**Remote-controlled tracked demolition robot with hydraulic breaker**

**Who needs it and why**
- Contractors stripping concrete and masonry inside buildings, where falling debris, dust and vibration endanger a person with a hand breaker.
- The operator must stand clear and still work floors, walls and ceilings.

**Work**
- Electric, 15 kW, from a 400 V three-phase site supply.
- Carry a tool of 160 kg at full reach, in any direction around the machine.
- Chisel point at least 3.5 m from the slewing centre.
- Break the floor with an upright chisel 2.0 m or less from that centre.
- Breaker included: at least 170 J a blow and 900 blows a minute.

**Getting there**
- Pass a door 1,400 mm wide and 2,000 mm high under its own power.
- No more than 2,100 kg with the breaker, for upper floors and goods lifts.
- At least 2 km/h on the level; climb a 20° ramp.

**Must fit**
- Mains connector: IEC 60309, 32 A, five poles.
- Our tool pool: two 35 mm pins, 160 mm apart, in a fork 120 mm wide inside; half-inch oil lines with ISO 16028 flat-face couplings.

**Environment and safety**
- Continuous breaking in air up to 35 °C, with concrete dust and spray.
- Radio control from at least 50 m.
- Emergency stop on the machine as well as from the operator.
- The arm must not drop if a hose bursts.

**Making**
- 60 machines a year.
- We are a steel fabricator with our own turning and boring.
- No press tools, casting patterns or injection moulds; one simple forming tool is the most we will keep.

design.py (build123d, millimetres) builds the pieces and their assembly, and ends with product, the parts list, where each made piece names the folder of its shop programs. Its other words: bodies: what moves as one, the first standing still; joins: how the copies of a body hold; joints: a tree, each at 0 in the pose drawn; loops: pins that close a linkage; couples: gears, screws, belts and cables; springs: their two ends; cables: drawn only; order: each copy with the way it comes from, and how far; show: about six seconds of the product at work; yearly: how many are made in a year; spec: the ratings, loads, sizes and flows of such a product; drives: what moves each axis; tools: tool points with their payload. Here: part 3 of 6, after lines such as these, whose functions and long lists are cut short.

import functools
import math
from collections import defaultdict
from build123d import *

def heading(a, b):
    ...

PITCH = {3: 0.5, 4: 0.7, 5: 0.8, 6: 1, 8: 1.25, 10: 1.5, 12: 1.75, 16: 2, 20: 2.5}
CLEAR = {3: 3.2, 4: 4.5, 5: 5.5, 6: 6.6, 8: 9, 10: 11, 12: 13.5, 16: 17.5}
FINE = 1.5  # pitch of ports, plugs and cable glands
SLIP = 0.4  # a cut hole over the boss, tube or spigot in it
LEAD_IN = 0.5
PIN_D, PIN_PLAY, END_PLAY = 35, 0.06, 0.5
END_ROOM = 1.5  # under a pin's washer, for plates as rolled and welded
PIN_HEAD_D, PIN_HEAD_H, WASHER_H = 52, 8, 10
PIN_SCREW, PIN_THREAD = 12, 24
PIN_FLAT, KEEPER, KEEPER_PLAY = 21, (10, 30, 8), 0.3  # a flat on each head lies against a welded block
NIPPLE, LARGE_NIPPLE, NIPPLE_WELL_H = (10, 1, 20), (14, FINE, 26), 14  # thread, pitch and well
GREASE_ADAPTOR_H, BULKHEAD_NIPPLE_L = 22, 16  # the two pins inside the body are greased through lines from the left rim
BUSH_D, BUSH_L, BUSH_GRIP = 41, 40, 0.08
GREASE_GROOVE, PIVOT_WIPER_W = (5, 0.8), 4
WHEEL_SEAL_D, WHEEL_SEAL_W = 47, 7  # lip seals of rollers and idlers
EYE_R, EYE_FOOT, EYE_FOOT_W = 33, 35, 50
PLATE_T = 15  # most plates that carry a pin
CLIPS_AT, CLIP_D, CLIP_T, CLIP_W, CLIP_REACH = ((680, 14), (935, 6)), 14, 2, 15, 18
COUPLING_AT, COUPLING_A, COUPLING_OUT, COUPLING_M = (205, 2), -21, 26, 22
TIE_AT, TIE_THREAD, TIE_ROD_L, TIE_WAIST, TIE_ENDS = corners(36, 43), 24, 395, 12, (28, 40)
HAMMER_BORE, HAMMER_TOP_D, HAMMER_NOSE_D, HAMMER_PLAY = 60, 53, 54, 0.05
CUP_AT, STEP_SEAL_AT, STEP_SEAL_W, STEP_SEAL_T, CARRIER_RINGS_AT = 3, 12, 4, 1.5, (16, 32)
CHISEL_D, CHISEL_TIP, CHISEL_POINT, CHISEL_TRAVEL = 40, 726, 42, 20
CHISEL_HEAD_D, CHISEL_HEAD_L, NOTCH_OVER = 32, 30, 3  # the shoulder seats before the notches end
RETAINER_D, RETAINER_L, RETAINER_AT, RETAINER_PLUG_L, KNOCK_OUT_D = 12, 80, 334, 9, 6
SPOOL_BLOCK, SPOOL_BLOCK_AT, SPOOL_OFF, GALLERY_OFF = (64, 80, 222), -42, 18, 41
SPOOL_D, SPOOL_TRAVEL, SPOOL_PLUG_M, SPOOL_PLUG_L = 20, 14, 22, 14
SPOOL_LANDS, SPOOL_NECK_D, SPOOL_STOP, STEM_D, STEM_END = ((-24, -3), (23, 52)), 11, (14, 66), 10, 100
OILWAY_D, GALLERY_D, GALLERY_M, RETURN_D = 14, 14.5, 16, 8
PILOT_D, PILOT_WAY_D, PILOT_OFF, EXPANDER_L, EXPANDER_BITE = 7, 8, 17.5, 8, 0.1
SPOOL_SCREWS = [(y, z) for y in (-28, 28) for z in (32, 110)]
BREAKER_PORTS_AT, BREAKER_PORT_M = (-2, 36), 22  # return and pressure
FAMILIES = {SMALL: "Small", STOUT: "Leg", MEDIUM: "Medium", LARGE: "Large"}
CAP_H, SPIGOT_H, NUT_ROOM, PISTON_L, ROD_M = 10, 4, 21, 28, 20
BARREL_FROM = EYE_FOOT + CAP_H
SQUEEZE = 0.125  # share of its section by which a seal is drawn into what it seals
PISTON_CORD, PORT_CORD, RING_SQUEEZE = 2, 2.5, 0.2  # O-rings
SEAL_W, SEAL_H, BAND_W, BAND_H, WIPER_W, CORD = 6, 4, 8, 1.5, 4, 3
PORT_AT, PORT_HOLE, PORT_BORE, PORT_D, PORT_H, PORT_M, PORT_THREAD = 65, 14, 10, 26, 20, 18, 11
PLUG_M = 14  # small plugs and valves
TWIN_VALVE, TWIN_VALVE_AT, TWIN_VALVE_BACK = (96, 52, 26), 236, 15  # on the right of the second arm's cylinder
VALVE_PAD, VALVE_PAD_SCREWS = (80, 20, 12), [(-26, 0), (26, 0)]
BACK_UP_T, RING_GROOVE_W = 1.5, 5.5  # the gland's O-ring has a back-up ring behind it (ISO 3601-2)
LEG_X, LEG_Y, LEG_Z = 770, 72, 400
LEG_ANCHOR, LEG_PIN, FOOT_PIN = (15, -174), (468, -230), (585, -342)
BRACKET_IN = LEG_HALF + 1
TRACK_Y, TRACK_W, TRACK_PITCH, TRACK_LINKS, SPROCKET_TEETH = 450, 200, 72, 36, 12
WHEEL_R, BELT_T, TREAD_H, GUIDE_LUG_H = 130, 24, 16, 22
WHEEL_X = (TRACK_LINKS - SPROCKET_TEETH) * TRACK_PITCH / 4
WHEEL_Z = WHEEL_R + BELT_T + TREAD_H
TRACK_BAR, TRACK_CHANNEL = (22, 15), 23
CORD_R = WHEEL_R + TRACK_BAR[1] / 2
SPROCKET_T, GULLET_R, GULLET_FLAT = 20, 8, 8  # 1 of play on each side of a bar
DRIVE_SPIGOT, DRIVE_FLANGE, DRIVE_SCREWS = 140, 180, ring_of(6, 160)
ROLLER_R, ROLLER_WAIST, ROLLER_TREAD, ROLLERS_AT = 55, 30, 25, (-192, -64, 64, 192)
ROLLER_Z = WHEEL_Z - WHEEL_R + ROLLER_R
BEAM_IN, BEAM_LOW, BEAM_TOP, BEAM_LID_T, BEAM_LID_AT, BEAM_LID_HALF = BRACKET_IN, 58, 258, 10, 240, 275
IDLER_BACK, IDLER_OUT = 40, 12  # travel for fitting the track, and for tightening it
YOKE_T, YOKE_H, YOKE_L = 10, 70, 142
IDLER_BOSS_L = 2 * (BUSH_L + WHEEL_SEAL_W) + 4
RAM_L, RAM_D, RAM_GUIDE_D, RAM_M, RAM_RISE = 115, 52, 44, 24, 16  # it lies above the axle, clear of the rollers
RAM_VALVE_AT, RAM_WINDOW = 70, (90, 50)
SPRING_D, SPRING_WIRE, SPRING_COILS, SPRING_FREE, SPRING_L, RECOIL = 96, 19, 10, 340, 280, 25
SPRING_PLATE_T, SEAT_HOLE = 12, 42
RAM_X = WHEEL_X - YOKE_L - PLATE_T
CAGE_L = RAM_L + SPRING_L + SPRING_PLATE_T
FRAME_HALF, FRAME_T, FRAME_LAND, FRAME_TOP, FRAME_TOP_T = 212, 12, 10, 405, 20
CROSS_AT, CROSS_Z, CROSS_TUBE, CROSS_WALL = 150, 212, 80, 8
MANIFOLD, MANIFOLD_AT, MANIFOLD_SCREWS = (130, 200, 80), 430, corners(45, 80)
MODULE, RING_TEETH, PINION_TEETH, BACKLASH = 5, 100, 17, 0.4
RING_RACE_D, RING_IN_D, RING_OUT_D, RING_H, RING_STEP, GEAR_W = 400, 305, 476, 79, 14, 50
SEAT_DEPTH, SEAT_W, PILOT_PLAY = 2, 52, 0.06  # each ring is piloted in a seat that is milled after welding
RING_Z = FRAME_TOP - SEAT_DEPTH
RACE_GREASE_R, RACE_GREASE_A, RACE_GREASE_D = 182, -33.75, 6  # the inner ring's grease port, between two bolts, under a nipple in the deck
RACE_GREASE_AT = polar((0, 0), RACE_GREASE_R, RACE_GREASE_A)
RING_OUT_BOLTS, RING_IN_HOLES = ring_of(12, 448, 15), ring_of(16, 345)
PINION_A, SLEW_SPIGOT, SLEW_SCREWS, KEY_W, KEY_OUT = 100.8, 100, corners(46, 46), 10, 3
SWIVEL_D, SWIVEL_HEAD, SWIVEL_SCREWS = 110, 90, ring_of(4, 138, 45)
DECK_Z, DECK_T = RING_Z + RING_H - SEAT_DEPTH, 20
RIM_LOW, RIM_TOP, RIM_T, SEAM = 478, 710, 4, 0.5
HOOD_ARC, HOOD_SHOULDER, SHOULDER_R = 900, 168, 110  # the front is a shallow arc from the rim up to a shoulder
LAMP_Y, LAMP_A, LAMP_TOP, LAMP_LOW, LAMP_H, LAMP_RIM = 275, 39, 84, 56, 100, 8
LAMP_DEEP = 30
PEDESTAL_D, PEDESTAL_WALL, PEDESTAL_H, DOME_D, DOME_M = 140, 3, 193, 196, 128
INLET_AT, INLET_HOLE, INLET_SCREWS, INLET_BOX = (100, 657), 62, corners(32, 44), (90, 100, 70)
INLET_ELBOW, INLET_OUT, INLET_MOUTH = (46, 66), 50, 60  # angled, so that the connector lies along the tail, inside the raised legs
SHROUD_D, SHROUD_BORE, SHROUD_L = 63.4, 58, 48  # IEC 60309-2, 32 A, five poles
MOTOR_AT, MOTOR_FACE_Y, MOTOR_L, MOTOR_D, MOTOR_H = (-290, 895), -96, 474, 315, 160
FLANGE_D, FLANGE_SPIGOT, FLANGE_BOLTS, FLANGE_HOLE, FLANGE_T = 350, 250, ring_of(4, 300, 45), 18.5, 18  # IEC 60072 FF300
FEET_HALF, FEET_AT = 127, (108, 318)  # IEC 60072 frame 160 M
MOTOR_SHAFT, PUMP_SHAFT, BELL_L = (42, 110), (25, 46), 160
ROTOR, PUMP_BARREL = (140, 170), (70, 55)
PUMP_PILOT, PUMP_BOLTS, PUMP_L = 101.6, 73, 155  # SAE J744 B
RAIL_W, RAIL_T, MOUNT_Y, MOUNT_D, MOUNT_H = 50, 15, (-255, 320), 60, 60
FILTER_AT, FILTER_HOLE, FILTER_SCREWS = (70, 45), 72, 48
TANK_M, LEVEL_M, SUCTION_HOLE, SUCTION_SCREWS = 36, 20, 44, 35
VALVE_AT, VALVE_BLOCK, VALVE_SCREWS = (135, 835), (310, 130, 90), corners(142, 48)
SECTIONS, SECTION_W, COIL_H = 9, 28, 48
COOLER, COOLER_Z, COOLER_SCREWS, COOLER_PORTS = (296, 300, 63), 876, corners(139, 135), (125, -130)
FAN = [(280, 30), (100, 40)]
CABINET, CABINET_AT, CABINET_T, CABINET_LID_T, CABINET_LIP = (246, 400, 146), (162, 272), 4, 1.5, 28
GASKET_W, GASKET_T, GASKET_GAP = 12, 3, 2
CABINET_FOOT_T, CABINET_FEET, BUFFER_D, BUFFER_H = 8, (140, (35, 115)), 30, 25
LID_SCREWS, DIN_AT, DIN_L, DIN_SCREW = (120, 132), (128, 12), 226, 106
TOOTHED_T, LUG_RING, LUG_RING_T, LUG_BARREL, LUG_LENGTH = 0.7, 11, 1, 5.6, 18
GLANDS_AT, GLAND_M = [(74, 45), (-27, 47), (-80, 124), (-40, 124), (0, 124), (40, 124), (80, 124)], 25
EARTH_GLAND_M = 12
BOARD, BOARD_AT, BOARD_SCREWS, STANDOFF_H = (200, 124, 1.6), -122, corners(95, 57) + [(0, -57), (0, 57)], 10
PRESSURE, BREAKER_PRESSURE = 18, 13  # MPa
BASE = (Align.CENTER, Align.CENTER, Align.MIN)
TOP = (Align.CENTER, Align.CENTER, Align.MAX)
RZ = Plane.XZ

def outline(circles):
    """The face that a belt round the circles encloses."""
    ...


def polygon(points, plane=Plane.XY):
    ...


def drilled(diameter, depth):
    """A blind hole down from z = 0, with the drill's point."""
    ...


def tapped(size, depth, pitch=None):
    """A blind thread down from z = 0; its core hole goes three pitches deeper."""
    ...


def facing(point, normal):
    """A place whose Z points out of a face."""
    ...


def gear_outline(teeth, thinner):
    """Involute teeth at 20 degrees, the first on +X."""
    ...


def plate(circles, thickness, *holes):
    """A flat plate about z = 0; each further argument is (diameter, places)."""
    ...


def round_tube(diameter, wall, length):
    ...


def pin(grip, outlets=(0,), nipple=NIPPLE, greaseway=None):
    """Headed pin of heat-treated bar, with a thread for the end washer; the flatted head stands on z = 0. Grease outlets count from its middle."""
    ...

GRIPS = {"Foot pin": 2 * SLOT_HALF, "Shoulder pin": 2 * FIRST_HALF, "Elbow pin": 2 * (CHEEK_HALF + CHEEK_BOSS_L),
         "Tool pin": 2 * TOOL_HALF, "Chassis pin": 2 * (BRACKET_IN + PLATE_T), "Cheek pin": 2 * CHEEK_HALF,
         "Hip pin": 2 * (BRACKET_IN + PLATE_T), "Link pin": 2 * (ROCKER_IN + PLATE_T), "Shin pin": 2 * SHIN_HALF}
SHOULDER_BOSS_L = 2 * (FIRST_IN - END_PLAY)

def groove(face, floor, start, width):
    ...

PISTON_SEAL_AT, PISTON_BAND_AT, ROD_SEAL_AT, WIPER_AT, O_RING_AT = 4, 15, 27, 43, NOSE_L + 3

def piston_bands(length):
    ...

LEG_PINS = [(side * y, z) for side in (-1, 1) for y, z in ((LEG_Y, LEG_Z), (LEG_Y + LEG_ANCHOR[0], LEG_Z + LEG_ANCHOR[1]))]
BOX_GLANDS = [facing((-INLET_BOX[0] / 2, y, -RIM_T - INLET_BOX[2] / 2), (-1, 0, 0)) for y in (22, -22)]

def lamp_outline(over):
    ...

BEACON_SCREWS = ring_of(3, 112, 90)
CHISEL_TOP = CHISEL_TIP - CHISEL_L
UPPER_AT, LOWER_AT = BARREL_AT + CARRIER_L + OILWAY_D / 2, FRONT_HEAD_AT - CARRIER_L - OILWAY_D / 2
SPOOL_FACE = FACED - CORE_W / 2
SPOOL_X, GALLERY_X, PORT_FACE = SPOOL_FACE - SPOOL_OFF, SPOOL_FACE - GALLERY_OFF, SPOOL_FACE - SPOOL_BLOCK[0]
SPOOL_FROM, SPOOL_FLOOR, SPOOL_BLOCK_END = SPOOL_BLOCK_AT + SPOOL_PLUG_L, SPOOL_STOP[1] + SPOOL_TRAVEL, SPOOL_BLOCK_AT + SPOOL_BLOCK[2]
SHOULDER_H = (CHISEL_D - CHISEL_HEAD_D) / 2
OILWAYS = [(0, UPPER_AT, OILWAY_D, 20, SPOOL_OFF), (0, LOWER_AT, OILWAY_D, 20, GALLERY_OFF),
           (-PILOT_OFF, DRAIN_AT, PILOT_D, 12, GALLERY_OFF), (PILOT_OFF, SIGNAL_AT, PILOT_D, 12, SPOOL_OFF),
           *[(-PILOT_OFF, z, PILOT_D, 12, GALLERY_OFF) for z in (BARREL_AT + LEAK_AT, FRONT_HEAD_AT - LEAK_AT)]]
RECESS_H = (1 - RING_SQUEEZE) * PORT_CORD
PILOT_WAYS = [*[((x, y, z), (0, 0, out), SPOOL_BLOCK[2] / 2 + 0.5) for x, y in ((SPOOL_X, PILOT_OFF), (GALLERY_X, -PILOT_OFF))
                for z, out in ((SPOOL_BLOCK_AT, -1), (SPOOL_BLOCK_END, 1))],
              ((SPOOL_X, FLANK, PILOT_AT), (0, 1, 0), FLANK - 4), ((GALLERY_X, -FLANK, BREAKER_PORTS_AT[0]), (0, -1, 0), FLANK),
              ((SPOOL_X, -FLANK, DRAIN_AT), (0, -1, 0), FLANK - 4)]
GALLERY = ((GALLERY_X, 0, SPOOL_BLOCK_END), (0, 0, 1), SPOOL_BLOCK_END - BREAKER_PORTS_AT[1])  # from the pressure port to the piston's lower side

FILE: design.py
def make_chisel():
    r, head, shoulder, notch_l = CHISEL_D / 2, CHISEL_HEAD_D / 2, CHISEL_TOP + CHISEL_HEAD_L, CHISEL_TRAVEL + NOTCH_OVER
    with BuildPart() as turned:
        revolve(polygon([(0, CHISEL_TOP), (head - 1, CHISEL_TOP), (head, CHISEL_TOP + 1), (head, shoulder), (r, shoulder + SHOULDER_H),
                         (r, CHISEL_TIP - CHISEL_POINT), (7, CHISEL_TIP), (0, CHISEL_TIP)], RZ), Axis.Z)
        with BuildSketch(Plane.XZ):
            with Locations(*[(side * r, RETAINER_AT + notch_l / 2) for side in (-1, 1)]):
                SlotCenterToCenter(notch_l, RETAINER_D + SLIP, rotation=90)
        extrude(amount=r, both=True, mode=Mode.SUBTRACT)
    return turned.part


def make_distributor():
    """Housing of the spool that switches the piston's upper side between return and pressure."""
    with BuildPart() as block:
        with Locations((SPOOL_FACE - SPOOL_BLOCK[0] / 2, 0, SPOOL_BLOCK_AT)):
            Box(*SPOOL_BLOCK, align=BASE)
        with Locations(facing((SPOOL_X, 0, SPOOL_BLOCK_AT), (0, 0, -1))):
            Cylinder(SPOOL_D / 2, SPOOL_FLOOR - SPOOL_BLOCK_AT, align=TOP, mode=Mode.SUBTRACT)
            Cylinder(SPOOL_PLUG_M / 2, SPOOL_PLUG_L + 2, align=TOP, mode=Mode.SUBTRACT)
            add(drilled(STEM_D, LOWER_AT - SPOOL_BLOCK_AT), mode=Mode.SUBTRACT)
        for y, z, diameter, recess, depth in OILWAYS:
            with Locations(facing((SPOOL_FACE, y, z), (1, 0, 0))):
                add(drilled(diameter, depth), mode=Mode.SUBTRACT)
                Cylinder(recess / 2, RECESS_H, align=TOP, mode=Mode.SUBTRACT)
        for mouth, out, depth in PILOT_WAYS:
            with Locations(facing(mouth, out)):
                add(drilled(PILOT_WAY_D, depth), mode=Mode.SUBTRACT)
        with Locations(facing(*GALLERY[:2])):
            add(drilled(GALLERY_D, GALLERY[2]), mode=Mode.SUBTRACT)
            Cylinder(GALLERY_M / 2, 10, align=TOP, mode=Mode.SUBTRACT)
        with Locations(*[facing((SPOOL_FACE, y, z), (1, 0, 0)) for y, z in SPOOL_SCREWS]):
            Cylinder(CLEAR[8] / 2, SPOOL_BLOCK[0], align=TOP, mode=Mode.SUBTRACT)
        for z, diameter in zip(BREAKER_PORTS_AT, (RETURN_D, OILWAY_D)):
            with Locations(facing((PORT_FACE, 0, z), (-1, 0, 0))):
                add(tapped(BREAKER_PORT_M, 14, FINE), mode=Mode.SUBTRACT)
                add(drilled(diameter, SPOOL_X - PORT_FACE), mode=Mode.SUBTRACT)
    return block.part


SPOOL_PLAY = 0.03


def make_spool():
    """Its neck joins the piston's upper side to the return port or, thrown over, to the pressure port."""
    r, stem, stop = (SPOOL_D - SPOOL_PLAY) / 2, (STEM_D - SPOOL_PLAY) / 2, SPOOL_STOP[0] / 2
    (start, neck), (neck_end, end) = SPOOL_LANDS
    with BuildPart() as turned:
        revolve(polygon([(0, SPOOL_FROM), (stop, SPOOL_FROM), (stop, start), (r - LEAD_IN, start), (r, start + LEAD_IN),
                         *groove(r, SPOOL_NECK_D / 2, neck, neck_end - neck), (r, end - LEAD_IN), (r - LEAD_IN, end), (stop, end), (stop, SPOOL_STOP[1]),
                         (stem, SPOOL_STOP[1]), (stem, STEM_END - LEAD_IN), (stem - LEAD_IN, STEM_END), (0, STEM_END)], RZ), Axis.Z)
    return turned.part


# ---------------------------------------------------------------- bought parts, to their catalogue sizes


def hexagon(across, height, start=0):
    with BuildPart() as bar:
        with BuildSketch(Plane.XY.offset(start)):
            RegularPolygon(across / 2, 6, major_radius=False)
        extrude(amount=height)
    return bar.part


def stack(*steps, start=0):
    """Round steps (diameter, length), one on top of the other."""
    points = [(0, start)]
    for diameter, length in steps:
        points += [(diameter / 2, points[-1][1]), (diameter / 2, points[-1][1] + length)]
    with BuildPart() as turned:
        revolve(polygon(points + [(0, points[-1][1])], RZ), Axis.Z)
    return turned.part

def cap_screw(size, length):
    head, key = {3: (5.5, 2.5), 4: (7, 3), 5: (8.5, 4), 6: (10, 5), 8: (13, 6), 10: (16, 8), 12: (18, 10), 16: (24, 14)}[size]
    with BuildPart() as screw:
        add(stack((size, length), (head, size), start=-length))
        add(hexagon(key, size, 0.45 * size), mode=Mode.SUBTRACT)
    return screw.part


def button_screw(size, length):
    r, h, key = 1.75 * size / 2, 0.55 * size, {4: 2.5, 6: 4, 8: 5}[size]
    with BuildPart() as screw:
        revolve(polygon([(0, -length), (size / 2, -length), (size / 2, 0), (r, 0), (r, 0.15 * h), (0.9 * r, 0.4 * h), (0.42 * r, h), (0, h)], RZ), Axis.Z)
        add(hexagon(key, h, 0.4 * h), mode=Mode.SUBTRACT)
    return screw.part


def hex_bolt(size, length):
    with BuildPart() as bolt:
        add(hexagon(1.5 * size, 0.625 * size))
        Cylinder(size / 2, length, align=TOP)
    return bolt.part


def nut(size, across, height, collar=0):
    """With a collar it is a nylon-insert lock nut."""
    with BuildPart() as plain:
        add(hexagon(across, height))
        if collar:
            Cylinder(0.45 * across, height + collar, align=BASE)
        Hole(size / 2)
    return plain.part


def make_retainer():
    r = RETAINER_D / 2 - 0.02
    with BuildPart() as parallel:
        revolve(polygon([(0, 0), (r - 1, 0), (r, 1), (r, RETAINER_L - 1), (r - 1, RETAINER_L), (0, RETAINER_L)], RZ), Axis.Z)
    return parallel.part


def make_tie_rod():
    """DIN 2510: the waist stretches, and so keeps its preload."""
    return stack((16, TIE_ENDS[0]), (TIE_WAIST, TIE_ROD_L - sum(TIE_ENDS)), (16, TIE_ENDS[1]), start=-TIE_ROD_L)


def make_tie_nut():
    """DIN 6331."""
    with BuildPart() as collared:
        add(hexagon(24, 24))
        Cylinder(31 / 2, 4, align=BASE)
        Hole(16 / 2)
    return collared.part


def make_eye_bolt():
    """DIN 580, M8."""
    with BuildPart() as bolt:
        add(stack((8, 13), (20, 6), start=-13))
        with Locations((0, 0, 18)):
            Torus(14, 4, rotation=(0, 90, 0))
    return bolt.part


def make_cabinet_gasket():
    with BuildPart() as gasket:
        with BuildSketch(Plane.XY.offset(CABINET[2] + GASKET_GAP - GASKET_T)):
            frame = Rectangle(CABINET[0] - 2 * CABINET_LID_T, CABINET[1])
            Rectangle(frame.width - 2 * GASKET_W, CABINET[1] - 2 * GASKET_W, mode=Mode.SUBTRACT)
        extrude(amount=GASKET_T)
    return gasket.part


def make_end_screw():
    r, sink = PIN_SCREW / 2, 2.24 * PIN_SCREW / 2
    with BuildPart() as screw:
        revolve(polygon([(0, -30), (r, -30), (r, r - sink), (sink, 0), (0, 0)], RZ), Axis.Z)
        add(hexagon(8, 5, -4.3), mode=Mode.SUBTRACT)
    return screw.part


def grease_nipple(size, length=5):
    with BuildPart() as nipple:
        add(stack((size, length), (4.8, 7), (6.5, 3.5), start=-length))
        add(hexagon(size + 1, 3))
    return nipple.part


def seal_ring(inside, outside, width):
    with BuildPart() as ring:
        Cylinder(outside / 2, width, align=BASE)
        Hole(inside / 2)
    return ring.part


def shaft_seal(shaft, groove_depth, width=SEAL_W):
    return seal_ring(shaft - 2 * SQUEEZE * groove_depth, shaft + 2 * groove_depth, width)


def piston_seal(bore):
    return seal_ring(bore - 2 * SEAL_H, bore + 2 * SQUEEZE * SEAL_H, SEAL_W)


def make_wheel_seal():
    return seal_ring(PIN_D - 2 * SQUEEZE * SEAL_H, WHEEL_SEAL_D, WHEEL_SEAL_W)


def step_seal(shaft):
    return seal_ring(shaft - HAMMER_PLAY, shaft + 2 * STEP_SEAL_T, STEP_SEAL_W)


def step_ring(shaft):
    """The O-ring that presses a step seal on."""
    return o_ring(shaft + STEP_SEAL_T + SEAL_H - CORD)


def o_ring(inside, cord=CORD):
    with BuildPart() as ring:
        Torus((inside + cord) / 2, cord / 2)
    return ring.part


def bore_ring(bore):
    """An O-ring in a spigot's groove, squeezed between its floor and the bore."""
    return o_ring(bore - (2 - RING_SQUEEZE) * CORD)


def back_up_ring(bore):
    return seal_ring(bore - 2 * (1 - RING_SQUEEZE) * CORD, bore, BACK_UP_T)


def fitting(thread, across, height, length=9, bore=0):
    """A hose adaptor or plug: thread below z = 0, hexagon above."""
    with BuildPart() as part:
        Cylinder(thread / 2, length, align=TOP)
        add(hexagon(across, height))
        if bore:
            Hole(bore / 2)
    return part.part


HOLDING_VALVE, COUPLING_L, HOSE_END_L, ADAPTOR_H = (36, 34, 26), 106, 84, 22
NIPPLE_H = 10  # height of a banjo's pipe over the port


def make_holding_valve():
    with BuildPart() as valve:
        Box(*HOLDING_VALVE, align=BASE)
        Cylinder(PORT_M / 2, PORT_THREAD - 1, align=TOP)
        with Locations(facing((0, 0, HOLDING_VALVE[2] / 2), (0, -1, 0))):
            add(hexagon(17, HOLDING_VALVE[1] / 2 + 6))
    return valve.part


def make_twin_holding_valve():
    """X runs down the cylinder; the two cartridges stand out of its upper end."""
    long, wide, deep = TWIN_VALVE
    with BuildPart() as valve:
        with Locations((0, -TWIN_VALVE_BACK)):
            Box(long, wide, deep, align=BASE)
        with Locations(*[facing((-long / 2, y, deep / 2), (-1, 0, 0)) for y in (-TWIN_VALVE_BACK - 16, -TWIN_VALVE_BACK + 16)]):
            add(hexagon(14, 10))
        with Locations(*VALVE_PAD_SCREWS):
            Hole(CLEAR[6] / 2)
    return valve.part


def make_banjo():
    with BuildPart() as banjo:
        add(stack((PORT_M, PORT_THREAD - 1), (28, 2 * NIPPLE_H), start=1 - PORT_THREAD))
        add(hexagon(24, 6, 2 * NIPPLE_H))
    return banjo.part


def make_quick_coupling():
    """ISO 16028, size 12, both halves, with the nut and ferrule of the tool's hose."""
    with BuildPart() as coupling:
        add(stack((COUPLING_M, PLATE_T + 8), (27, 14), (32, 52), (26, 40), (19, HOSE_END_L - 42), (26, 42), start=-PLATE_T - 8))
        for start in (0, COUPLING_L - 14, COUPLING_L + 16):
            add(hexagon(27, 14, start))
    return coupling.part


def track_line(distance, radius):
    """The place at a distance round the track, counted in pitches from the top of the sprocket; Y is outward."""
    straight, bend = 2 * WHEEL_X / TRACK_PITCH, SPROCKET_TEETH / 2
    half, s = divmod(distance % TRACK_LINKS, straight + bend)
    if s <= straight:
        place = Pos(s * TRACK_PITCH - WHEEL_X, radius)
    else:
        place = Pos(WHEEL_X, 0) * Rot(0, 0, -180 * (s - straight) / bend) * Pos(0, radius)
    return Rot(0, 0, 180 * half) * place


def make_rubber_track():
    outside = WHEEL_R + BELT_T
    with BuildPart() as track:
        with BuildSketch():
            SlotCenterToCenter(2 * WHEEL_X, 2 * outside)
            SlotCenterToCenter(2 * WHEEL_X, 2 * WHEEL_R, mode=Mode.SUBTRACT)
        extrude(amount=TRACK_W / 2, both=True)
        Box(4 * WHEEL_X, 4 * outside, TRACK_CHANNEL, mode=Mode.SUBTRACT)
        with BuildSketch():
            with Locations(*[track_line(k, CORD_R) for k in range(TRACK_LINKS)]):
                SlotOverall(*TRACK_BAR)
        extrude(amount=TRACK_CHANNEL / 2, both=True)
        tread = extrude(polygon([(-21, -3), (21, -3), (14, TREAD_H), (-14, TREAD_H)]), TRACK_W / 2 - 16, mode=Mode.PRIVATE)
        guide = extrude(polygon([(-16, 3), (-9, -GUIDE_LUG_H), (9, -GUIDE_LUG_H), (16, 3)]), 18, mode=Mode.PRIVATE)
        links = range(TRACK_LINKS)
        with Locations(*[track_line(k + shift, outside) * Pos(0, 0, z) for k in links for shift, z in ((0, 16), (0.5, -TRACK_W / 2))]):
            add(tread)
        with Locations(*[track_line(k, WHEEL_R) * Pos(0, 0, z) for k in links for z in (15, -33)]):
            add(guide)
    return track.part


def thread(male, size, pitch, start, end, at=(0, 0)):
    return {"male": male, "d": size, "pitch": pitch, "from": [*at, start], "to": [*at, end]}


def bolt_holes(size, places, z, depth):
    """The threads of a bought unit, from a face at z inward by depth."""
    return [thread(False, size, PITCH[size], z, z + depth, at) for at in places]


def stud(size, length, pitch=None):
    return [thread(True, size, pitch or PITCH[size], 0, -length)]


def with_holes(part, threads):
    with BuildPart() as unit:
        add(part)
        for hole in (t for t in threads if not t["male"]):
            start, end = Vector(hole["from"]), Vector(hole["to"])
            with Locations(facing(start, end - start)):
                Cylinder(hole["d"] / 2, (end - start).length, align=BASE, mode=Mode.SUBTRACT)
    return unit.part


THREADS = {
    "Travel motor": bolt_holes(10, DRIVE_SCREWS, -BEAM_IN, 18),
    "Travel hub": bolt_holes(10, DRIVE_SCREWS, -SPROCKET_T / 2, -24),
    "Slew inner ring": bolt_holes(12, RING_IN_HOLES, RING_H, -28),
    "Leg manifold": bolt_holes(8, MANIFOLD_SCREWS, 0, -20),
    "Bell housing": bolt_holes(12, [(-PUMP_BOLTS, 0), (PUMP_BOLTS, 0)], BELL_L, -24),
    "Motor mount": stud(12, 20) + bolt_holes(12, [(0, 0)], MOUNT_H, -22),
    "Buffer": stud(8, 14) + bolt_holes(8, [(0, 0)], BUFFER_H, -12),
    "Standoff": stud(3, 4) + bolt_holes(3, [(0, 0)], STANDOFF_H, -7),
    "Grease nipple": stud(NIPPLE[0], 5, NIPPLE[1]), "Large nipple": stud(LARGE_NIPPLE[0], 5, LARGE_NIPPLE[1]),
    "Grease adaptor": stud(NIPPLE[0], 5, NIPPLE[1]), "Large adaptor": stud(LARGE_NIPPLE[0], 5, LARGE_NIPPLE[1]),
    "Bulkhead nipple": stud(NIPPLE[0], BULKHEAD_NIPPLE_L, NIPPLE[1]),
    "Bumper": stud(10, 10), "Aerial": stud(10, 10, 1), "Grease valve": stud(PLUG_M, 9, FINE),
    "Grease ram": [*stud(RAM_M, PLATE_T, 2), thread(True, ROD_M, PITCH[ROD_M], CAGE_L - 6, CAGE_L + 26),
                   {"male": False, "d": PLUG_M, "pitch": FINE, "from": [RAM_D / 2, 0, RAM_VALVE_AT], "to": [RAM_D / 2 - 12, 0, RAM_VALVE_AT]}],
    "Holding valve": stud(PORT_M, PORT_THREAD - 1, FINE), "Banjo": stud(PORT_M, PORT_THREAD - 1, FINE),
    "Gas valve": stud(PLUG_M, 9, FINE), "Chisel greaser": stud(PLUG_M, 9, FINE), "Spool plug": stud(SPOOL_PLUG_M, SPOOL_PLUG_L, FINE),
    "Retainer plug": stud(PLUG_M, RETAINER_PLUG_L, FINE), "Gallery plug": stud(GALLERY_M, 9, FINE), "Drain adaptor": stud(PORT_M, 8, FINE),
    "Drain plug": stud(PORT_M, 10, FINE), "Sight glass": stud(PORT_M, 9, FINE),
    **dict.fromkeys(("Piston nut", "Cage nut"), bolt_holes(ROD_M, [(0, 0)], 0, 20)), "Eye bolt": stud(8, 13),
    "Tie rod": [thread(True, 16, PITCH[16], 0, -TIE_ENDS[1]), thread(True, 16, PITCH[16], -TIE_ROD_L, TIE_ENDS[0] - TIE_ROD_L)],
    "Tie nut": bolt_holes(16, [(0, 0)], 0, 24),
    "Breaker adaptor": stud(BREAKER_PORT_M, 12, FINE), "Quick coupling": stud(COUPLING_M, PLATE_T, FINE),
    "Breather": stud(TANK_M, 12, 2), "Level switch": stud(LEVEL_M, 12, FINE),
    "Oil cooler": bolt_holes(8, COOLER_SCREWS, 0, -14),
    "Inlet box": bolt_holes(5, INLET_SCREWS, -RIM_T, -8) + [
        {"male": False, "d": size, "pitch": FINE, "from": list(at.position), "to": list((at * Pos(0, 0, -3)).position)}
        for at, size in zip(BOX_GLANDS, (GLAND_M, EARTH_GLAND_M))],
    "Cable gland": stud(GLAND_M, 8, FINE), "Earth gland": stud(EARTH_GLAND_M, 8, FINE), "Stop button": stud(22, 10, 1),
    "Beacon base": [thread(True, DOME_M, 2, 8, 15)], "Beacon dome": [thread(False, DOME_M, 2, 8, 15)],
    "Slew motor shaft": bolt_holes(PIN_SCREW, [(0, 0)], 0, PIN_THREAD)}


def make_travel_motor():
    """Z points outward from the middle of the track."""
    return with_holes(stack((DRIVE_SPIGOT, 105), (DRIVE_FLANGE, 20), (120, 100), start=-BEAM_IN - 105), THREADS["Travel motor"])


def make_travel_hub():
    start = 20.1 - BEAM_IN
    with BuildPart() as hub:
        add(stack((DRIVE_FLANGE, -SPROCKET_T / 2 - start), (DRIVE_SPIGOT, 85), (110, 8), start=start))
        add(stack((120.1, 100), start=start), mode=Mode.SUBTRACT)
    return with_holes(hub.part, THREADS["Travel hub"])


def make_grease_ram():
    """Cylinder, flange, the spring's guide, and the rod that cages the spring."""
    return with_holes(stack((RAM_M, PLATE_T), (RAM_D, RAM_L - 12), (SPRING_D, 12), (RAM_GUIDE_D, SPRING_L - RECOIL),
                            (ROD_M, RECOIL + SPRING_PLATE_T + 26), start=-PLATE_T), THREADS["Grease ram"])


def make_grease_valve():
    with BuildPart() as valve:
        add(fitting(PLUG_M, 19, 14))
        add(stack((4.8, 7), (6.5, 3.5), start=14))
    return valve.part


def make_leg_manifold():
    with BuildPart() as block:
        Box(*MANIFOLD, align=TOP)
        with Locations((0, 0, -MANIFOLD[2])):
            with GridLocations(0, 46, 1, 4):
                Cylinder(19, 60, align=TOP)  # one solenoid a leg
    return with_holes(block.part, THREADS["Leg manifold"])


RACE = [(RING_RACE_D / 2, RING_STEP), (RING_RACE_D / 2, 28), (RING_RACE_D / 2 + 9, 37), (RING_RACE_D / 2, 46), (RING_RACE_D / 2, RING_STEP + GEAR_W)]


def make_slew_outer_ring():
    with BuildPart() as ring:
        extrude(Plane.XY.offset(RING_STEP) * gear_outline(RING_TEETH, BACKLASH / 2), GEAR_W, dir=(0, 0, 1))
        Cylinder((RING_OUT_D - PILOT_PLAY) / 2, RING_STEP, align=BASE)
        revolve(polygon([(0, 0), (RING_RACE_D / 2, 0), *RACE[1:], (0, RING_STEP + GEAR_W)], RZ), Axis.Z, mode=Mode.SUBTRACT)
        with Locations(*[(x, y, RING_STEP + GEAR_W) for x, y in RING_OUT_BOLTS]):
            CounterBoreHole(CLEAR[12] / 2, 10, 14)
    return ring.part


def make_slew_inner_ring():
    with BuildPart() as ring:
        revolve(polygon([(RING_IN_D / 2, RING_STEP), *[(r - 0.05, z) for r, z in RACE[:-1]], (RING_RACE_D / 2 - 0.05, RING_H),
                         (RING_IN_D / 2, RING_H)], RZ), Axis.Z)
        with Locations(*[facing((*RACE_GREASE_AT, RACE[2][1]), out) for out in ((0, 0, 1), (*RACE_GREASE_AT, 0))]):
            add(stack((RACE_GREASE_D, RING_H), start=-RACE_GREASE_D), mode=Mode.SUBTRACT)  # greaseway from the face to the balls
    return with_holes(ring.part, THREADS["Slew inner ring"])


def make_swivel_body():
    with BuildPart() as swivel:
        add(stack((SWIVEL_D, 150), (165, 14), (SWIVEL_D, 50), start=-150))
        add(stack((80.1, 10.2), (70.1, 200), start=-135), mode=Mode.SUBTRACT)
        with Locations(*SWIVEL_SCREWS):
            Hole(CLEAR[10] / 2)
    return swivel.part


def make_swivel_spindle():
    with BuildPart() as spindle:
        add(stack((80, 10), (70, 195), start=-134.9))
        with BuildSketch(Plane.XY.offset(64.1)):
            RectangleRounded(SWIVEL_HEAD, SWIVEL_HEAD, 10)
        extrude(amount=85)
    return spindle.part


PINION_Z = RING_Z + RING_STEP


def make_slew_motor():
    with BuildPart() as motor:
        add(stack((SLEW_SPIGOT - PILOT_PLAY, DECK_T), (96, 150), (108, 62), start=-DECK_T))
        with BuildSketch():
            RectangleRounded(116, 116, 12)
        extrude(amount=16)
        with Locations((0, -52, 165)):
            Box(70, 40, 70)  # crossover valves
        add(stack((45.1, 60), start=-DECK_T), mode=Mode.SUBTRACT)
        with Locations(*SLEW_SCREWS):
            Hole(CLEAR[12] / 2)
    return motor.part


def keyed(diameter, width, start, end):
    """A shaft's parallel key, on +X."""
    with BuildPart() as key:
        with BuildSketch(Plane.YZ):
            with Locations((0, (start + end) / 2)):
                SlotOverall(end - start, width - 0.04, rotation=90)
        extrude(amount=diameter / 2 + KEY_OUT)
    return key.part


def make_slew_motor_shaft():
    with BuildPart() as shaft:
        add(stack((PIN_D - 0.03, GEAR_W - END_PLAY), (45, DECK_Z - PINION_Z - GEAR_W + 59.9), start=END_PLAY))
        add(keyed(PIN_D, KEY_W, 4, GEAR_W - 4))
    return with_holes(shaft.part, THREADS["Slew motor shaft"])


MOTOR_FEET = [(side * FEET_HALF, -z) for side in (-1, 1) for z in FEET_AT]


def make_motor():
    """Z runs along the shaft from the flange, Y is up."""
    with BuildPart() as motor:
        add(stack((MOTOR_D - 70, 12), (MOTOR_D - 30, 14), (MOTOR_D, 80), (270, MOTOR_L - 166 - FLANGE_T), (236, 60), (FLANGE_D, FLANGE_T),
                  (FLANGE_SPIGOT, 5), start=-MOTOR_L))
        with Locations((0, 0, 106 - MOTOR_L)):
            with PolarLocations(MOTOR_D / 2 - 14, 13, -15, 210, endpoint=True):
                Box(26, 5, MOTOR_L - 190, align=BASE)
        with Locations(*[(side * (FEET_HALF - 22), 9 - MOTOR_H, -sum(FEET_AT) / 2) for side in (-1, 1)]):
            Box(90, 18, 256)
            with Locations((0, 35, 0)):
                Box(16, 70, 256)
        with Locations((170, 0, -335)):
            Box(110, 130, 120)  # terminal box
        add(stack((ROTOR[0] + 1, ROTOR[1] + 0.2), (50.1, 140), start=-ROTOR[1] - 130.1), mode=Mode.SUBTRACT)
        with Locations(*FLANGE_BOLTS):
            Cylinder(FLANGE_HOLE / 2, FLANGE_T, align=TOP, mode=Mode.SUBTRACT)
        with Locations(*[facing((x, -MOTOR_H, z), (0, 1, 0)) for x, z in MOTOR_FEET]):
            Cylinder(14.5 / 2, 18, align=BASE, mode=Mode.SUBTRACT)
    return motor.part


def make_motor_shaft():
    with BuildPart() as shaft:
        add(stack(ROTOR, (50, 130), MOTOR_SHAFT, start=-ROTOR[1] - 130))
        add(keyed(MOTOR_SHAFT[0], 12, 20, MOTOR_SHAFT[1] - 5))
    return shaft.part


def make_bell_housing():
    with BuildPart() as bell:
        revolve(polygon([(FLANGE_SPIGOT / 2 + 0.03, 0), (FLANGE_D / 2, 0), (FLANGE_D / 2, 14), (134, 14), (96, BELL_L), (PUMP_PILOT / 2 + 0.03, BELL_L),
                         (PUMP_PILOT / 2 + 0.03, BELL_L - 28), (92, BELL_L - 28), (FLANGE_SPIGOT / 2 + 0.03, 8)], RZ), Axis.Z)
        with Locations(*FLANGE_BOLTS):
            Hole(CLEAR[16] / 2)
    return with_holes(bell.part, THREADS["Bell housing"])


def make_coupling():
    with BuildPart() as coupling:
        add(stack((80, 60), (95, 42), (80, 30), start=18))
        for (diameter, _), width, start, length in ((MOTOR_SHAFT, 12, 0, MOTOR_SHAFT[1]), (PUMP_SHAFT, 8, BELL_L - PUMP_SHAFT[1], BELL_L)):
            with Locations((0, 0, start)):
                Cylinder(diameter / 2 + 0.01, length, align=BASE, mode=Mode.SUBTRACT)
                Box(diameter / 2 + KEY_OUT + 0.3, width, length, align=(Align.MIN, Align.CENTER, Align.MIN), mode=Mode.SUBTRACT)
    return coupling.part


def make_pump():
    with BuildPart() as pump:
        add(stack((PUMP_PILOT, 8), (112, 50), start=-8))
        extrude(outline([(-PUMP_BOLTS, 0, 15), (0, 0, 62), (PUMP_BOLTS, 0, 15), (0, 0, 62)]), 14, dir=(0, 0, 1))
        with BuildSketch(Plane.XY.offset(45)):
            RectangleRounded(124, 140, 30)
        extrude(amount=PUMP_L - 45)
        with Locations((0, 85, PUMP_L - 50)):
            Box(90, 36, 50)  # flow and power regulator
        add(stack((30.1, 57.9), (PUMP_BARREL[0] + 1, PUMP_BARREL[1] + 0.2), start=-8), mode=Mode.SUBTRACT)
        with Locations((-PUMP_BOLTS, 0), (PUMP_BOLTS, 0)):
            Hole(CLEAR[12] / 2)
    return pump.part


def make_pump_shaft():
    with BuildPart() as shaft:
        add(stack((PUMP_SHAFT[0], PUMP_SHAFT[1] - 10), (30, 60), PUMP_BARREL, start=-PUMP_SHAFT[1]))
        add(keyed(PUMP_SHAFT[0], 8, 3 - PUMP_SHAFT[1], -13))
    return shaft.part


def studded(name, diameter, height):
    """A mount or spacer with a stud below and a thread above."""
    size, tip = THREADS[name][0]["d"], THREADS[name][0]["to"][2]
    return with_holes(stack((size, -tip), (diameter, height), start=tip), THREADS[name])


def make_valve_block():
    """Z points away from the wall; each section has two solenoids above and two ports below."""
    long, high, deep = VALVE_BLOCK
    with BuildPart() as block:
        Box(long, high, deep, align=BASE)
        with Locations(*[facing(((k - SECTIONS // 2) * SECTION_W, high / 2, z), (0, 1, 0)) for k in range(SECTIONS) for z in (24, 64)]):
            Cylinder(13, COIL_H, align=BASE)
        with Locations(*VALVE_SCREWS):
            Hole(CLEAR[10] / 2)
    return block.part


def make_oil_cooler():
    """Z points out through the tail; the core's face lies on z = 0."""
    with BuildPart() as cooler:
        Box(*COOLER, align=TOP)
        with Locations(facing((0, 0, -COOLER[2]), (0, 0, -1))):
            add(stack(*FAN))
    return with_holes(cooler.part, THREADS["Oil cooler"])


def make_return_filter():
    with BuildPart() as unit:
        add(stack((FILTER_HOLE - 2, 210), (78, 55), (66, 18), start=-210))
        extrude(outline([(0, -FILTER_SCREWS, 11), (0, 0, 42), (0, FILTER_SCREWS, 11), (0, 0, 42)]), 10, dir=(0, 0, 1))
        with Locations((0, -FILTER_SCREWS), (0, FILTER_SCREWS)):
            Hole(CLEAR[8] / 2)
    return unit.part


STRAINER_HEAD = (54, 72)


def make_strainer():
    with BuildPart() as unit:
        add(stack((SUCTION_HOLE - 2, 372), STRAINER_HEAD, start=-372))
        extrude(outline([(0, -SUCTION_SCREWS, 9), (0, 0, 30), (0, SUCTION_SCREWS, 9), (0, 0, 30)]), 10, dir=(0, 0, 1))
        with Locations((0, -SUCTION_SCREWS), (0, SUCTION_SCREWS)):
            Hole(CLEAR[8] / 2)
    return unit.part


def make_drain_adaptor():
    """Its pipe ends under the oil, so that the case which it drains stays full."""
    with BuildPart() as adaptor:
        add(fitting(PORT_M, 22, 16, 8))
        Cylinder(6, 250, align=TOP)
        Hole(9 / 2)
    return adaptor.part


def make_cable_gland():
    with BuildPart() as gland:
        add(stack((GLAND_M, 8), (32, 8), (28, 20), start=-8))
        Hole(18 / 2)
    return gland.part


def make_earth_gland():
    with BuildPart() as gland:
        add(stack((EARTH_GLAND_M, 8), (17, 5), (15, 15), start=-8))
        Hole(6.5 / 2)
    return gland.part


def make_din_rail():
    """EN 60715, 35 x 7.5."""
    with BuildPart() as rail:
        extrude(polygon([(-13.5, 0), (13.5, 0), (13.5, 6.5), (17.5, 6.5), (17.5, 7.5), (12.5, 7.5), (12.5, 1), (-12.5, 1), (-12.5, 7.5),
                         (-17.5, 7.5), (-17.5, 6.5), (-13.5, 6.5)], Plane.YZ), DIN_L / 2, both=True)
        with Locations((-DIN_SCREW, 0), (DIN_SCREW, 0)):
            Hole(5.2 / 2)
    return rail.part


def make_earth_lug():
    """DIN 46234, for M6 and 6 mm2; the wire leaves along X."""
    with BuildPart() as lug:
        Cylinder(LUG_RING / 2, LUG_RING_T, align=BASE)
        Box(LUG_LENGTH - 6, LUG_BARREL - 1.6, LUG_RING_T, align=(Align.MIN, Align.CENTER, Align.MIN))
        with BuildSketch(Plane.YZ.offset(LUG_LENGTH)):
            with Locations((0, LUG_BARREL / 2 + LUG_RING_T / 2)):
                Circle(LUG_BARREL / 2)
        extrude(amount=-8)
        Hole(CLEAR[6] / 2)
    return lug.part


def make_hose_clip():
    """DIN 3016; the hose runs along X."""
    with BuildPart() as clip:
        with BuildSketch(Plane.YZ):
            with Locations((CLIP_REACH, CLIP_D / 2 + CLIP_T)):
                Circle(CLIP_D / 2 + CLIP_T)
                Circle(CLIP_D / 2, mode=Mode.SUBTRACT)
            with Locations((CLIP_REACH / 2 - 5, CLIP_T / 2)):
                Rectangle(CLIP_REACH + 6, CLIP_T)
        extrude(amount=CLIP_W / 2, both=True)
        Hole(CLEAR[6] / 2)
    return clip.part


DEVICES = {"Circuit breaker": (53, 82, 72), "Contactor": (45, 85, 92), "Interlock": (12, 85, 80), "Overload relay": (45, 76, 95),
           "Phase monitor": (22, 86, 100), "Safety relay": (22, 98, 112), "Power supply": (68, 100, 112), "Radio receiver": (42, 90, 70)}


def device(name):
    """Clips over the rail, which runs along X."""
    wide, high, deep = DEVICES[name]
    with BuildPart() as unit:
        with Locations((0, 0, 3)):
            Box(wide, high, deep - 25, align=BASE)
            Box(wide, 45, deep, align=BASE)
        extrude(polygon([(-15, 0), (15, 0), (15, 6.5), (17.5, 6.5), (17.5, 7.5), (-17.5, 7.5), (-17.5, 6.5), (-15, 6.5)], Plane.YZ),
                wide, both=True, mode=Mode.SUBTRACT)
    return unit.part


def make_work_lamp():
    with BuildPart() as lamp:
        extrude(lamp_outline(LAMP_RIM), 4, both=True)
        with Locations(Pos(0, 0, -HOOD_ARC) * Rot(0, 90, 0)):
            Cylinder(HOOD_ARC, 2 * LAMP_TOP, mode=Mode.SUBTRACT)  # the bezel lies on the cover's curve
        extrude(Plane.XY.offset(1) * lamp_outline(-1.5), LAMP_DEEP + 1, dir=(0, 0, -1))
        extrude(Plane.XY.offset(1) * lamp_outline(-1), 4, dir=(0, 0, 1), mode=Mode.SUBTRACT)
    return lamp.part


def make_lamp_glass():
    with BuildPart() as glass:
        extrude(Plane.XY.offset(1) * lamp_outline(-1), 4, dir=(0, 0, 1))
    return glass.part


DOME_AT, GUARD_WIRE, GUARD_HOOPS = 84, 3, (16, 60, 105, 148)


def make_beacon_base():
    with BuildPart() as base:
        add(stack((PEDESTAL_D + 4, 8), (DOME_M, 7), (70, 23), (44, 70)))
        with Locations(*BEACON_SCREWS):
            Hole(CLEAR[5] / 2)
    return base.part


def make_beacon_dome():
    with BuildPart() as dome:
        with Locations((0, 0, DOME_AT - 4)):
            Sphere(DOME_D / 2 - GUARD_WIRE)
            Sphere(DOME_D / 2 - GUARD_WIRE - 3, mode=Mode.SUBTRACT)
        split(bisect_by=Plane.XY.offset(14))
        add(seal_ring(DOME_M, PEDESTAL_D + 8, 7).moved(Pos(0, 0, 8)))
    return dome.part


def make_beacon_guard():
    """Wire cage over the dome: twelve ribs and four hoops."""
    with BuildPart() as wires:
        with PolarLocations(0, 6, 0, 180):
            Box(2 * DOME_D, GUARD_WIRE, 2 * DOME_D)
        with Locations(*[(0, 0, z) for z in GUARD_HOOPS]):
            Box(2 * DOME_D, 2 * DOME_D, GUARD_WIRE)
    with BuildPart() as cage:
        with Locations((0, 0, DOME_AT - 4)):
            Sphere(DOME_D / 2, rotation=(0, 0, 15))
            Sphere(DOME_D / 2 - GUARD_WIRE + 0.1, rotation=(0, 0, 15), mode=Mode.SUBTRACT)
        split(bisect_by=Plane.XY.offset(15))
        add(wires.part, mode=Mode.INTERSECT)
    return cage.part


def make_mains_inlet():
    """IEC 60309, 32 A, five poles, angled; its mouth looks along X."""
    with BuildPart() as inlet:
        Box(78, INLET_BOX[1], 6, align=BASE)
        add(stack((INLET_HOLE - 2, 40), start=-40))
        with BuildSketch():
            with Locations((INLET_MOUTH - SHROUD_L, 0)):
                Rectangle(*INLET_ELBOW, align=(Align.MAX, Align.CENTER))
        extrude(amount=INLET_OUT + INLET_ELBOW[1] / 2)
        with Locations(facing((INLET_MOUTH - SHROUD_L, 0, INLET_OUT), (1, 0, 0))):
            add(round_tube(SHROUD_D, (SHROUD_D - SHROUD_BORE) / 2, SHROUD_L))
            with PolarLocations(16, 5):
                Cylinder(3, 42, align=BASE)
        with Locations(*INLET_SCREWS):
            Hole(CLEAR[5] / 2)
    return inlet.part


def make_inlet_box():
    """Closes over the inlet's terminals, from behind the rim."""
    with BuildPart() as box:
        with Locations((0, 0, -RIM_T)):
            Box(*INLET_BOX, align=TOP)
            Cylinder(INLET_HOLE / 2, 8, align=TOP, mode=Mode.SUBTRACT)
        with Locations((0, 0, -RIM_T - 8)):
            Box(INLET_BOX[0] - 6, INLET_BOX[1] - 6, INLET_BOX[2] - 11, align=TOP, mode=Mode.SUBTRACT)
    return with_holes(box.part, THREADS["Inlet box"])


# ---------------------------------------------------------------- where each copy lies, and how it gets there
# Screws and glands go in with thread locker, plugs with sealant; these are not listed as joins

PLACES, BODIES, JOINS, JOINTS, LOOPS, COUPLES, DRIVES, SPRINGS, GROUPS = defaultdict(list), defaultdict(list), [], [], [], [], [], [], []
BODIES["base"] = []
UP, DOWN, AHEAD, ASTERN, LEFT, RIGHT = (0, 0, 1), (0, 0, -1), (1, 0, 0), (-1, 0, 0), (0, 1, 0), (0, -1, 0)
FLIP = Rot(180, 0, 0)
ALONG = Plane((0, 0, 0), x_dir=(0, 1, 0), z_dir=(1, 0, 0)).location  # lays a piece's Z along a link
ACROSS = Plane((0, 0, 0), x_dir=(1, 0, 0), z_dir=(0, -1, 0)).location  # stands a plate across a link's plane


def side_view(origin=(0, 0), angle=0, y=0):
    """A link's plane: X along it, Z toward the machine's right side."""
    return Pos(0, y, 0) * ACROSS * Pos(*origin) * Rot(0, 0, angle)


def point(place, *at):
    return [round(v, 3) for v in (place * Pos(*at)).position] if at else [round(v, 3) for v in place.position]


def way(place, direction=UP):
    return [round(v, 5) for v in (place * Pos(*direction)).position - place.position]


class Group:
    """Pieces that are put together aside; a direction is given in the piece's own coordinates."""

    def __init__(self, name, body):
        self.name, self.body, self.steps = name, body, []

    def copy(self, piece, place, body=None):
        PLACES[piece].append(place)
        name = f"{piece}-{len(PLACES[piece])}"
        BODIES[body or self.body].append(name)
        return name

    def step(self, names, direction, travel, **more):
        self.steps.append({"put": names, **({"from": direction, "travel": travel} if self.steps and direction else {}), **more})

    def put(self, piece, place, direction=UP, travel=300, body=None, **joins):
        name = self.copy(piece, place, body)
        self.step([name], way(place, direction), travel)
        for kind, others in joins.items():
            JOINS.extend([name, other, kind] for other in ([others] if isinstance(others, str) else others))
        return name

    def seat(self, piece, place, body=None):
        """A seal or band that is stretched or folded into its place."""
        name = self.copy(piece, place, body)
        self.step([name], None, 0, in_place="opened")
        return name

    def several(self, piece, places, travel=60, body=None):
        names = [self.copy(piece, place, body) for place in places]
        self.step(names, way(places[0]), travel)
        return names

    def unit(self, fixed, moving, place, body, direction=UP, travel=300, own=None, moved=Pos()):
        names = [self.copy(fixed, place, own), self.copy(moving, place * moved, body)]
        self.step(names, way(place, direction), travel)
        return names

    def take(self, group, direction=UP, travel=600):
        GROUPS.append({"group": group.name, "steps": group.steps})
        self.step(["@" + group.name], list(direction), travel)

    def bushes(self, boss, place, length, seal="Pivot wiper", width=PIVOT_WIPER_W):
        """A bush and a seal in each end of a boss that stands on place."""
        for end in (place, place * Pos(0, 0, length) * FLIP):
            self.put("Bush", end * Pos(0, 0, width), DOWN, 60, press=boss)
            self.put(seal, end, DOWN, 15, press=boss)

    def keeper(self, pin, place, plate, piece="Pin keeper"):
        """The block that stops a pin from turning: beside its head, on the X side of its place."""
        self.put(piece, place * Pos(PIN_FLAT + KEEPER_PLAY + KEEPER[0] / 2, 0, -GRIPS[pin] / 2) * FLIP, UP, 20, weld=plate)

    def pin(self, piece, place, body, look="bright", nipple="Grease nipple"):
        """A pin through the middle of place, put in from -Z, with its washer on +Z."""
        grip = GRIPS[piece]
        head, end = place * Pos(0, 0, -grip / 2) * FLIP, place * Pos(0, 0, grip / 2 + END_ROOM)
        name = self.put(piece, head, UP, grip + 10, body)
        self.put(nipple, head * Pos(0, 0, PIN_HEAD_H - NIPPLE_WELL_H), UP, 30, body)
        self.put("End washer" if look == "bright" else "Black end washer", end, UP, 20, body)
        self.put("End screw", end * Pos(0, 0, WASHER_H), UP, 40, body)
        return name

    def collars(self, piece, place, inner, plates):
        """Two collars that reach in from plates whose faces lie inner from the middle."""
        for turn, on in zip((Pos(), FLIP), plates):
            self.put(piece, place * turn * Pos(0, 0, -inner), UP, 15, weld=on)


def hinge(name, on, moves, place, **more):
    JOINTS.append({"name": name, "type": "hinge", "on": on, "moves": moves, "at": point(place), "axis": way(place), **more})


def slide(name, on, moves, place, span, **more):
    JOINTS.append({"name": name, "type": "slide", "on": on, "moves": moves, "at": point(place), "axis": way(place), "range": span, **more})


PORTS = {}

def cylinder(name, kind, ram, plane, on, pushes, ports_turned=0, wide_eye=False, twin_valve=False):
    """Builds a cylinder aside, between the ram's two pins in plane; gives the group, barrel and piston.

    The load both pushes and pulls it, so each port has a holding valve; a twin valve is piped to both ports.
    """
    size, rod_size = FAMILIES[ram.family], next(size for family, size in FAMILIES.items() if family[2] == ram.family[2])
    line = plane * Pos(*ram.anchor) * Rot(0, 0, heading(ram.anchor, ram.pin))
    axis, rod_eye = line * ALONG * Rot(0, 0, ports_turned), line * Pos(ram.closed + ram.out, 0) * Rot(0, 0, 180)
    shell, core = Group(f"{name} cylinder", f"{name} barrel"), Group(f"{name} piston rod", f"{name} rod")
    tube = shell.put(f"{kind} barrel", axis)
    end = shell.put(f"{size} cap", axis * Pos(0, 0, EYE_FOOT), DOWN, 30, weld=tube)
    eye = shell.put("Cylinder eye", line, ASTERN, 30, weld=end)
    ports = [axis * place for place in ram.port_places]
    for port in ports:
        shell.put("Port boss", port, UP, 30, weld=tube)
    pad = axis * Pos(ram.family[1] / 2 + VALVE_PAD[2], 0, TWIN_VALVE_AT) * Rot(0, 90, 0)
    if twin_valve:
        shell.put("Valve pad", pad * Pos(0, 0, -VALVE_PAD[2] / 2), UP, 30, weld=tube)
    shell.put("Bush", line * Pos(0, 0, -BUSH_L / 2), DOWN, 60, press=eye)
    tip = axis * Pos(0, 0, BARREL_FROM + SPIGOT_H + ram.out)
    bar = core.put(f"{kind} rod", tip)
    eye = core.put("Lift eye" if wide_eye else "Cylinder eye", rod_eye, ASTERN, 30, weld=bar)
    if wide_eye:
        seat = rod_eye * Pos(0, 0, -SHOULDER_BOSS_L / 2)
        core.bushes(core.put("Eye boss", seat, UP, 140, weld=eye), seat, SHOULDER_BOSS_L)
    else:
        core.put("Bush", rod_eye * Pos(0, 0, -BUSH_L / 2), DOWN, 60, press=eye)
    nose, head = axis * Pos(0, 0, ram.gland_at), Group(f"{name} gland", shell.body)
    head.put(f"{size} gland", nose)
    head.seat(f"{rod_size} rod seal", nose * Pos(0, 0, ROD_SEAL_AT))
    head.seat(f"{rod_size} wiper", nose * Pos(0, 0, WIPER_AT))
    head.seat(f"{size} O-ring", nose * Pos(0, 0, O_RING_AT + 2))
    head.seat(f"{size} back-up ring", nose * Pos(0, 0, O_RING_AT + RING_GROOVE_W - BACK_UP_T))
    core.take(head, way(axis, DOWN), ram.rod_l)
    core.seat("Piston O-ring", tip * Pos(0, 0, NUT_ROOM + ram.piston_l - 0.7 * PISTON_CORD))
    ram_head = core.put(f"{size if ram.piston_l == PISTON_L else kind} piston", tip * Pos(0, 0, NUT_ROOM), DOWN, ram.piston_l + 32)
    core.put("Piston nut", tip * Pos(0, 0, NUT_ROOM) * FLIP, UP, 30)
    core.seat(f"{size} piston seal", tip * Pos(0, 0, NUT_ROOM + PISTON_SEAL_AT))
    for at in piston_bands(ram.piston_l):
        core.seat(f"{size} guide ring", tip * Pos(0, 0, NUT_ROOM + at))
    shell.take(core, way(axis), ram.barrel_l + 10)
    if twin_valve:
        shell.put("Twin holding valve", pad, UP, 30)
        shell.several("Screw M6x35", [pad * Pos(*at, TWIN_VALVE[2]) for at in VALVE_PAD_SCREWS])
    for port in ports:
        shell.put("Banjo" if twin_valve else "Holding valve", port * Pos(0, 0, PORT_H), UP, 30)
    hinge(f"{name} swing", on, shell.body, line)
    slide(f"{name} stroke", shell.body, core.body, axis, [round(-ram.out, 2), round(ram.stroke - ram.out, 2)])
    LOOPS.append({"between": [core.body, pushes], "at": point(rod_eye), "axis": way(rod_eye)})
    PORTS[name] = axis
    return shell, tube, ram_head


def cylinder_drive(name, ram, parts, speed, pulls=False):
    """Drives the stroke: its force in the way that bears the load, rated a tenth lower for friction."""
    bore, _, shaft, _ = ram.family
    force = PRESSURE * math.pi / 4 * (bore**2 - pulls * shaft**2)
    DRIVES.append({"joint": f"{name} stroke", "by": list(parts), "rated": round(0.9 * force, -2), "peak": round(force, -2),
                   "speed": speed, "brake": True})  # the brake is the load-holding valve


MACHINE = Group("machine", "base")


def leg_plane(end, side):
    return Plane((end * LEG_X, side * LEG_Y, LEG_Z), x_dir=(0, side, 0), z_dir=(side, 0, 0)).location


LEGS = {"front right": (1, -1), "front left": (1, 1), "rear right": (-1, -1), "rear left": (-1, 1)}
TRACKS = {"right": -1, "left": 1}


def wheel_pin(side, x, z):
    """The head looks outward, and its flat up."""
    return Plane((x, side * TRACK_Y, z), x_dir=UP, z_dir=(0, -side, 0)).location


def leg_pin(end, side, at=(0, 0), flat=0):
    """The head looks away from the machine."""
    return leg_plane(end, side) * Pos(*at) * Rot(0, 0, flat) * (FLIP if end * side > 0 else Pos())


def weld_frame():
    g = Group("lower frame", "base")
    top = g.put("Frame top", Pos(0, 0, FRAME_TOP - FRAME_TOP_T / 2))
    g.put("Gear guard", Pos(0, 0, FRAME_TOP), weld=top)
    sides = [g.put("Frame side", side_view(y=s * (FRAME_HALF - FRAME_T / 2)), RIGHT, weld=top) for s in (-1, 1)]
    tubes = [g.put("Cross tube", Pos(x, 0, CROSS_Z) * Rot(0, 0, 90), AHEAD, 800, weld=sides) for x in (-CROSS_AT, CROSS_AT)]
    for end in (1, -1):
        across = Plane((end * LEG_X, 0, 0), x_dir=(0, end, 0), z_dir=(end, 0, 0)).location
        inner = g.put("Frame end", across * Pos(0, 0, -BRACKET_IN - PLATE_T / 2), weld=[top, *sides])
        spine = g.put("Bracket spine", across * Rot(0, 90, 0), ASTERN, weld=inner)
        face = g.put("Bracket face", across * Pos(0, 0, BRACKET_IN + PLATE_T / 2), weld=spine)
        for y, z in LEG_PINS[1::2]:
            g.collars("Bracket collar", across * Pos(y, z), BRACKET_IN, (inner, face))
        for side in (-1, 1):
            g.keeper("Hip pin", leg_pin(end, side, flat=180), face)
            g.keeper("Chassis pin", leg_pin(end, side, LEG_ANCHOR, 180), face)
    for side in TRACKS.values():
        beam, out = side_view(y=side * TRACK_Y), (0, 0, -side)
        inner = g.put("Beam inner", beam * Pos(0, 0, side * (BEAM_IN + PLATE_T / 2)), out, weld=tubes)
        lid = g.put("Beam lid", Pos(0, side * TRACK_Y, BEAM_LID_AT + BEAM_LID_T / 2), weld=inner)
        seat = g.put("Spring seat", beam * Pos(RAM_X - CAGE_L - PLATE_T / 2, WHEEL_Z) * Rot(0, 90, 0), RIGHT, weld=[inner, lid])
        outer = g.put("Beam outer", beam * Pos(0, 0, -side * (BEAM_IN + PLATE_T / 2)), out, weld=[lid, seat])
        for x in ROLLERS_AT:
            g.keeper("Chassis pin", wheel_pin(side, x, ROLLER_Z), outer)
        g.keeper("Chassis pin", wheel_pin(side, WHEEL_X + (IDLER_OUT - IDLER_BACK) / 2, WHEEL_Z), outer, "Axle keeper")
    MACHINE.take(g)


def fit_track(name, side):
    m, beam = MACHINE, side_view(y=side * TRACK_Y)
    outward = Pos() if side < 0 else Rot(0, 180, 0)
    yoke, axle = Group(f"{name} idler unit", "base"), beam * Pos(WHEEL_X, WHEEL_Z)
    push = Plane((RAM_X, side * TRACK_Y, WHEEL_Z + RAM_RISE), x_dir=(0, side, 0), z_dir=ASTERN).location
    back = yoke.put("Yoke back", axle * Pos(-YOKE_L - PLATE_T / 2, 0) * Rot(0, -90, 0))
    for s in (-1, 1):
        yoke.put("Yoke arm", axle * Pos(0, 0, s * (IDLER_BOSS_L / 2 + END_PLAY + YOKE_T / 2)), AHEAD, weld=back)
    yoke.put("Grease ram", push, UP, 30)
    yoke.put("Grease valve", push * Pos(RAM_D / 2, 0, RAM_VALVE_AT) * Rot(0, 90, 0), UP, 20)
    spring = yoke.put("Recoil spring", push * Pos(0, 0, RAM_L), UP, 340)
    yoke.put("Spring plate", push * Pos(0, 0, RAM_L + SPRING_L), UP, 50)
    yoke.put("Cage nut", push * Pos(0, 0, CAGE_L), UP, 30)
    SPRINGS.append({"copy": spring, "from": ["base", point(push, 0, 0, RAM_L)], "to": ["base", point(push, 0, 0, RAM_L + SPRING_L)]})
    m.take(yoke, AHEAD, 700)
    wheel, lips = Group(f"{name} idler wheel", f"{name} idler"), ("Wheel seal", WHEEL_SEAL_W)
    idler = wheel.put("Idler", axle)
    wheel.bushes(wheel.put("Idler boss", axle, UP, 100, weld=idler), axle * Pos(0, 0, -IDLER_BOSS_L / 2), IDLER_BOSS_L, *lips)
    m.take(wheel, AHEAD, 200)
    m.pin("Chassis pin", wheel_pin(side, WHEEL_X, WHEEL_Z), "base", "black")
    hinge(wheel.body, "base", wheel.body, axle)
    for k, x in enumerate(ROLLERS_AT, 1):
        wheel, at = Group(f"{name} roller {k}", f"{name} roller {k}"), beam * Pos(x, ROLLER_Z)
        wheel.bushes(wheel.put("Track roller", at), at * Pos(0, 0, END_PLAY - BEAM_IN), 2 * (BEAM_IN - END_PLAY), *lips)
        m.take(wheel, DOWN, 120)
        m.pin("Chassis pin", wheel_pin(side, x, ROLLER_Z), "base", "black")
        hinge(wheel.body, "base", wheel.body, at)
    hub, body = beam * Pos(-WHEEL_X, WHEEL_Z) * outward, f"{name} sprocket"
    drive = m.unit("Travel motor", "Travel hub", hub, body)
    m.several("Screw M10x30", [hub * Pos(x, y, -BEAM_IN - PLATE_T) * FLIP for x, y in DRIVE_SCREWS], 125)
    sprocket = m.put("Sprocket", hub, body=body)
    m.several("Screw M10x40", [hub * Pos(x, y, SPROCKET_T / 2) for x, y in DRIVE_SCREWS], 100, body)
    track = m.seat("Rubber track", beam * Pos(0, WHEEL_Z))
    hinge(f"{name} track", "base", body, beam * Pos(-WHEEL_X, WHEEL_Z))
    COUPLES.append({"follows": f"{name} idler", "drive": f"{name} track", "between": [idler, sprocket], "belt": track})
    DRIVES.append({"joint": f"{name} track", "by": drive, "rated": 1100, "peak": 1400, "speed": 300, "brake": True})
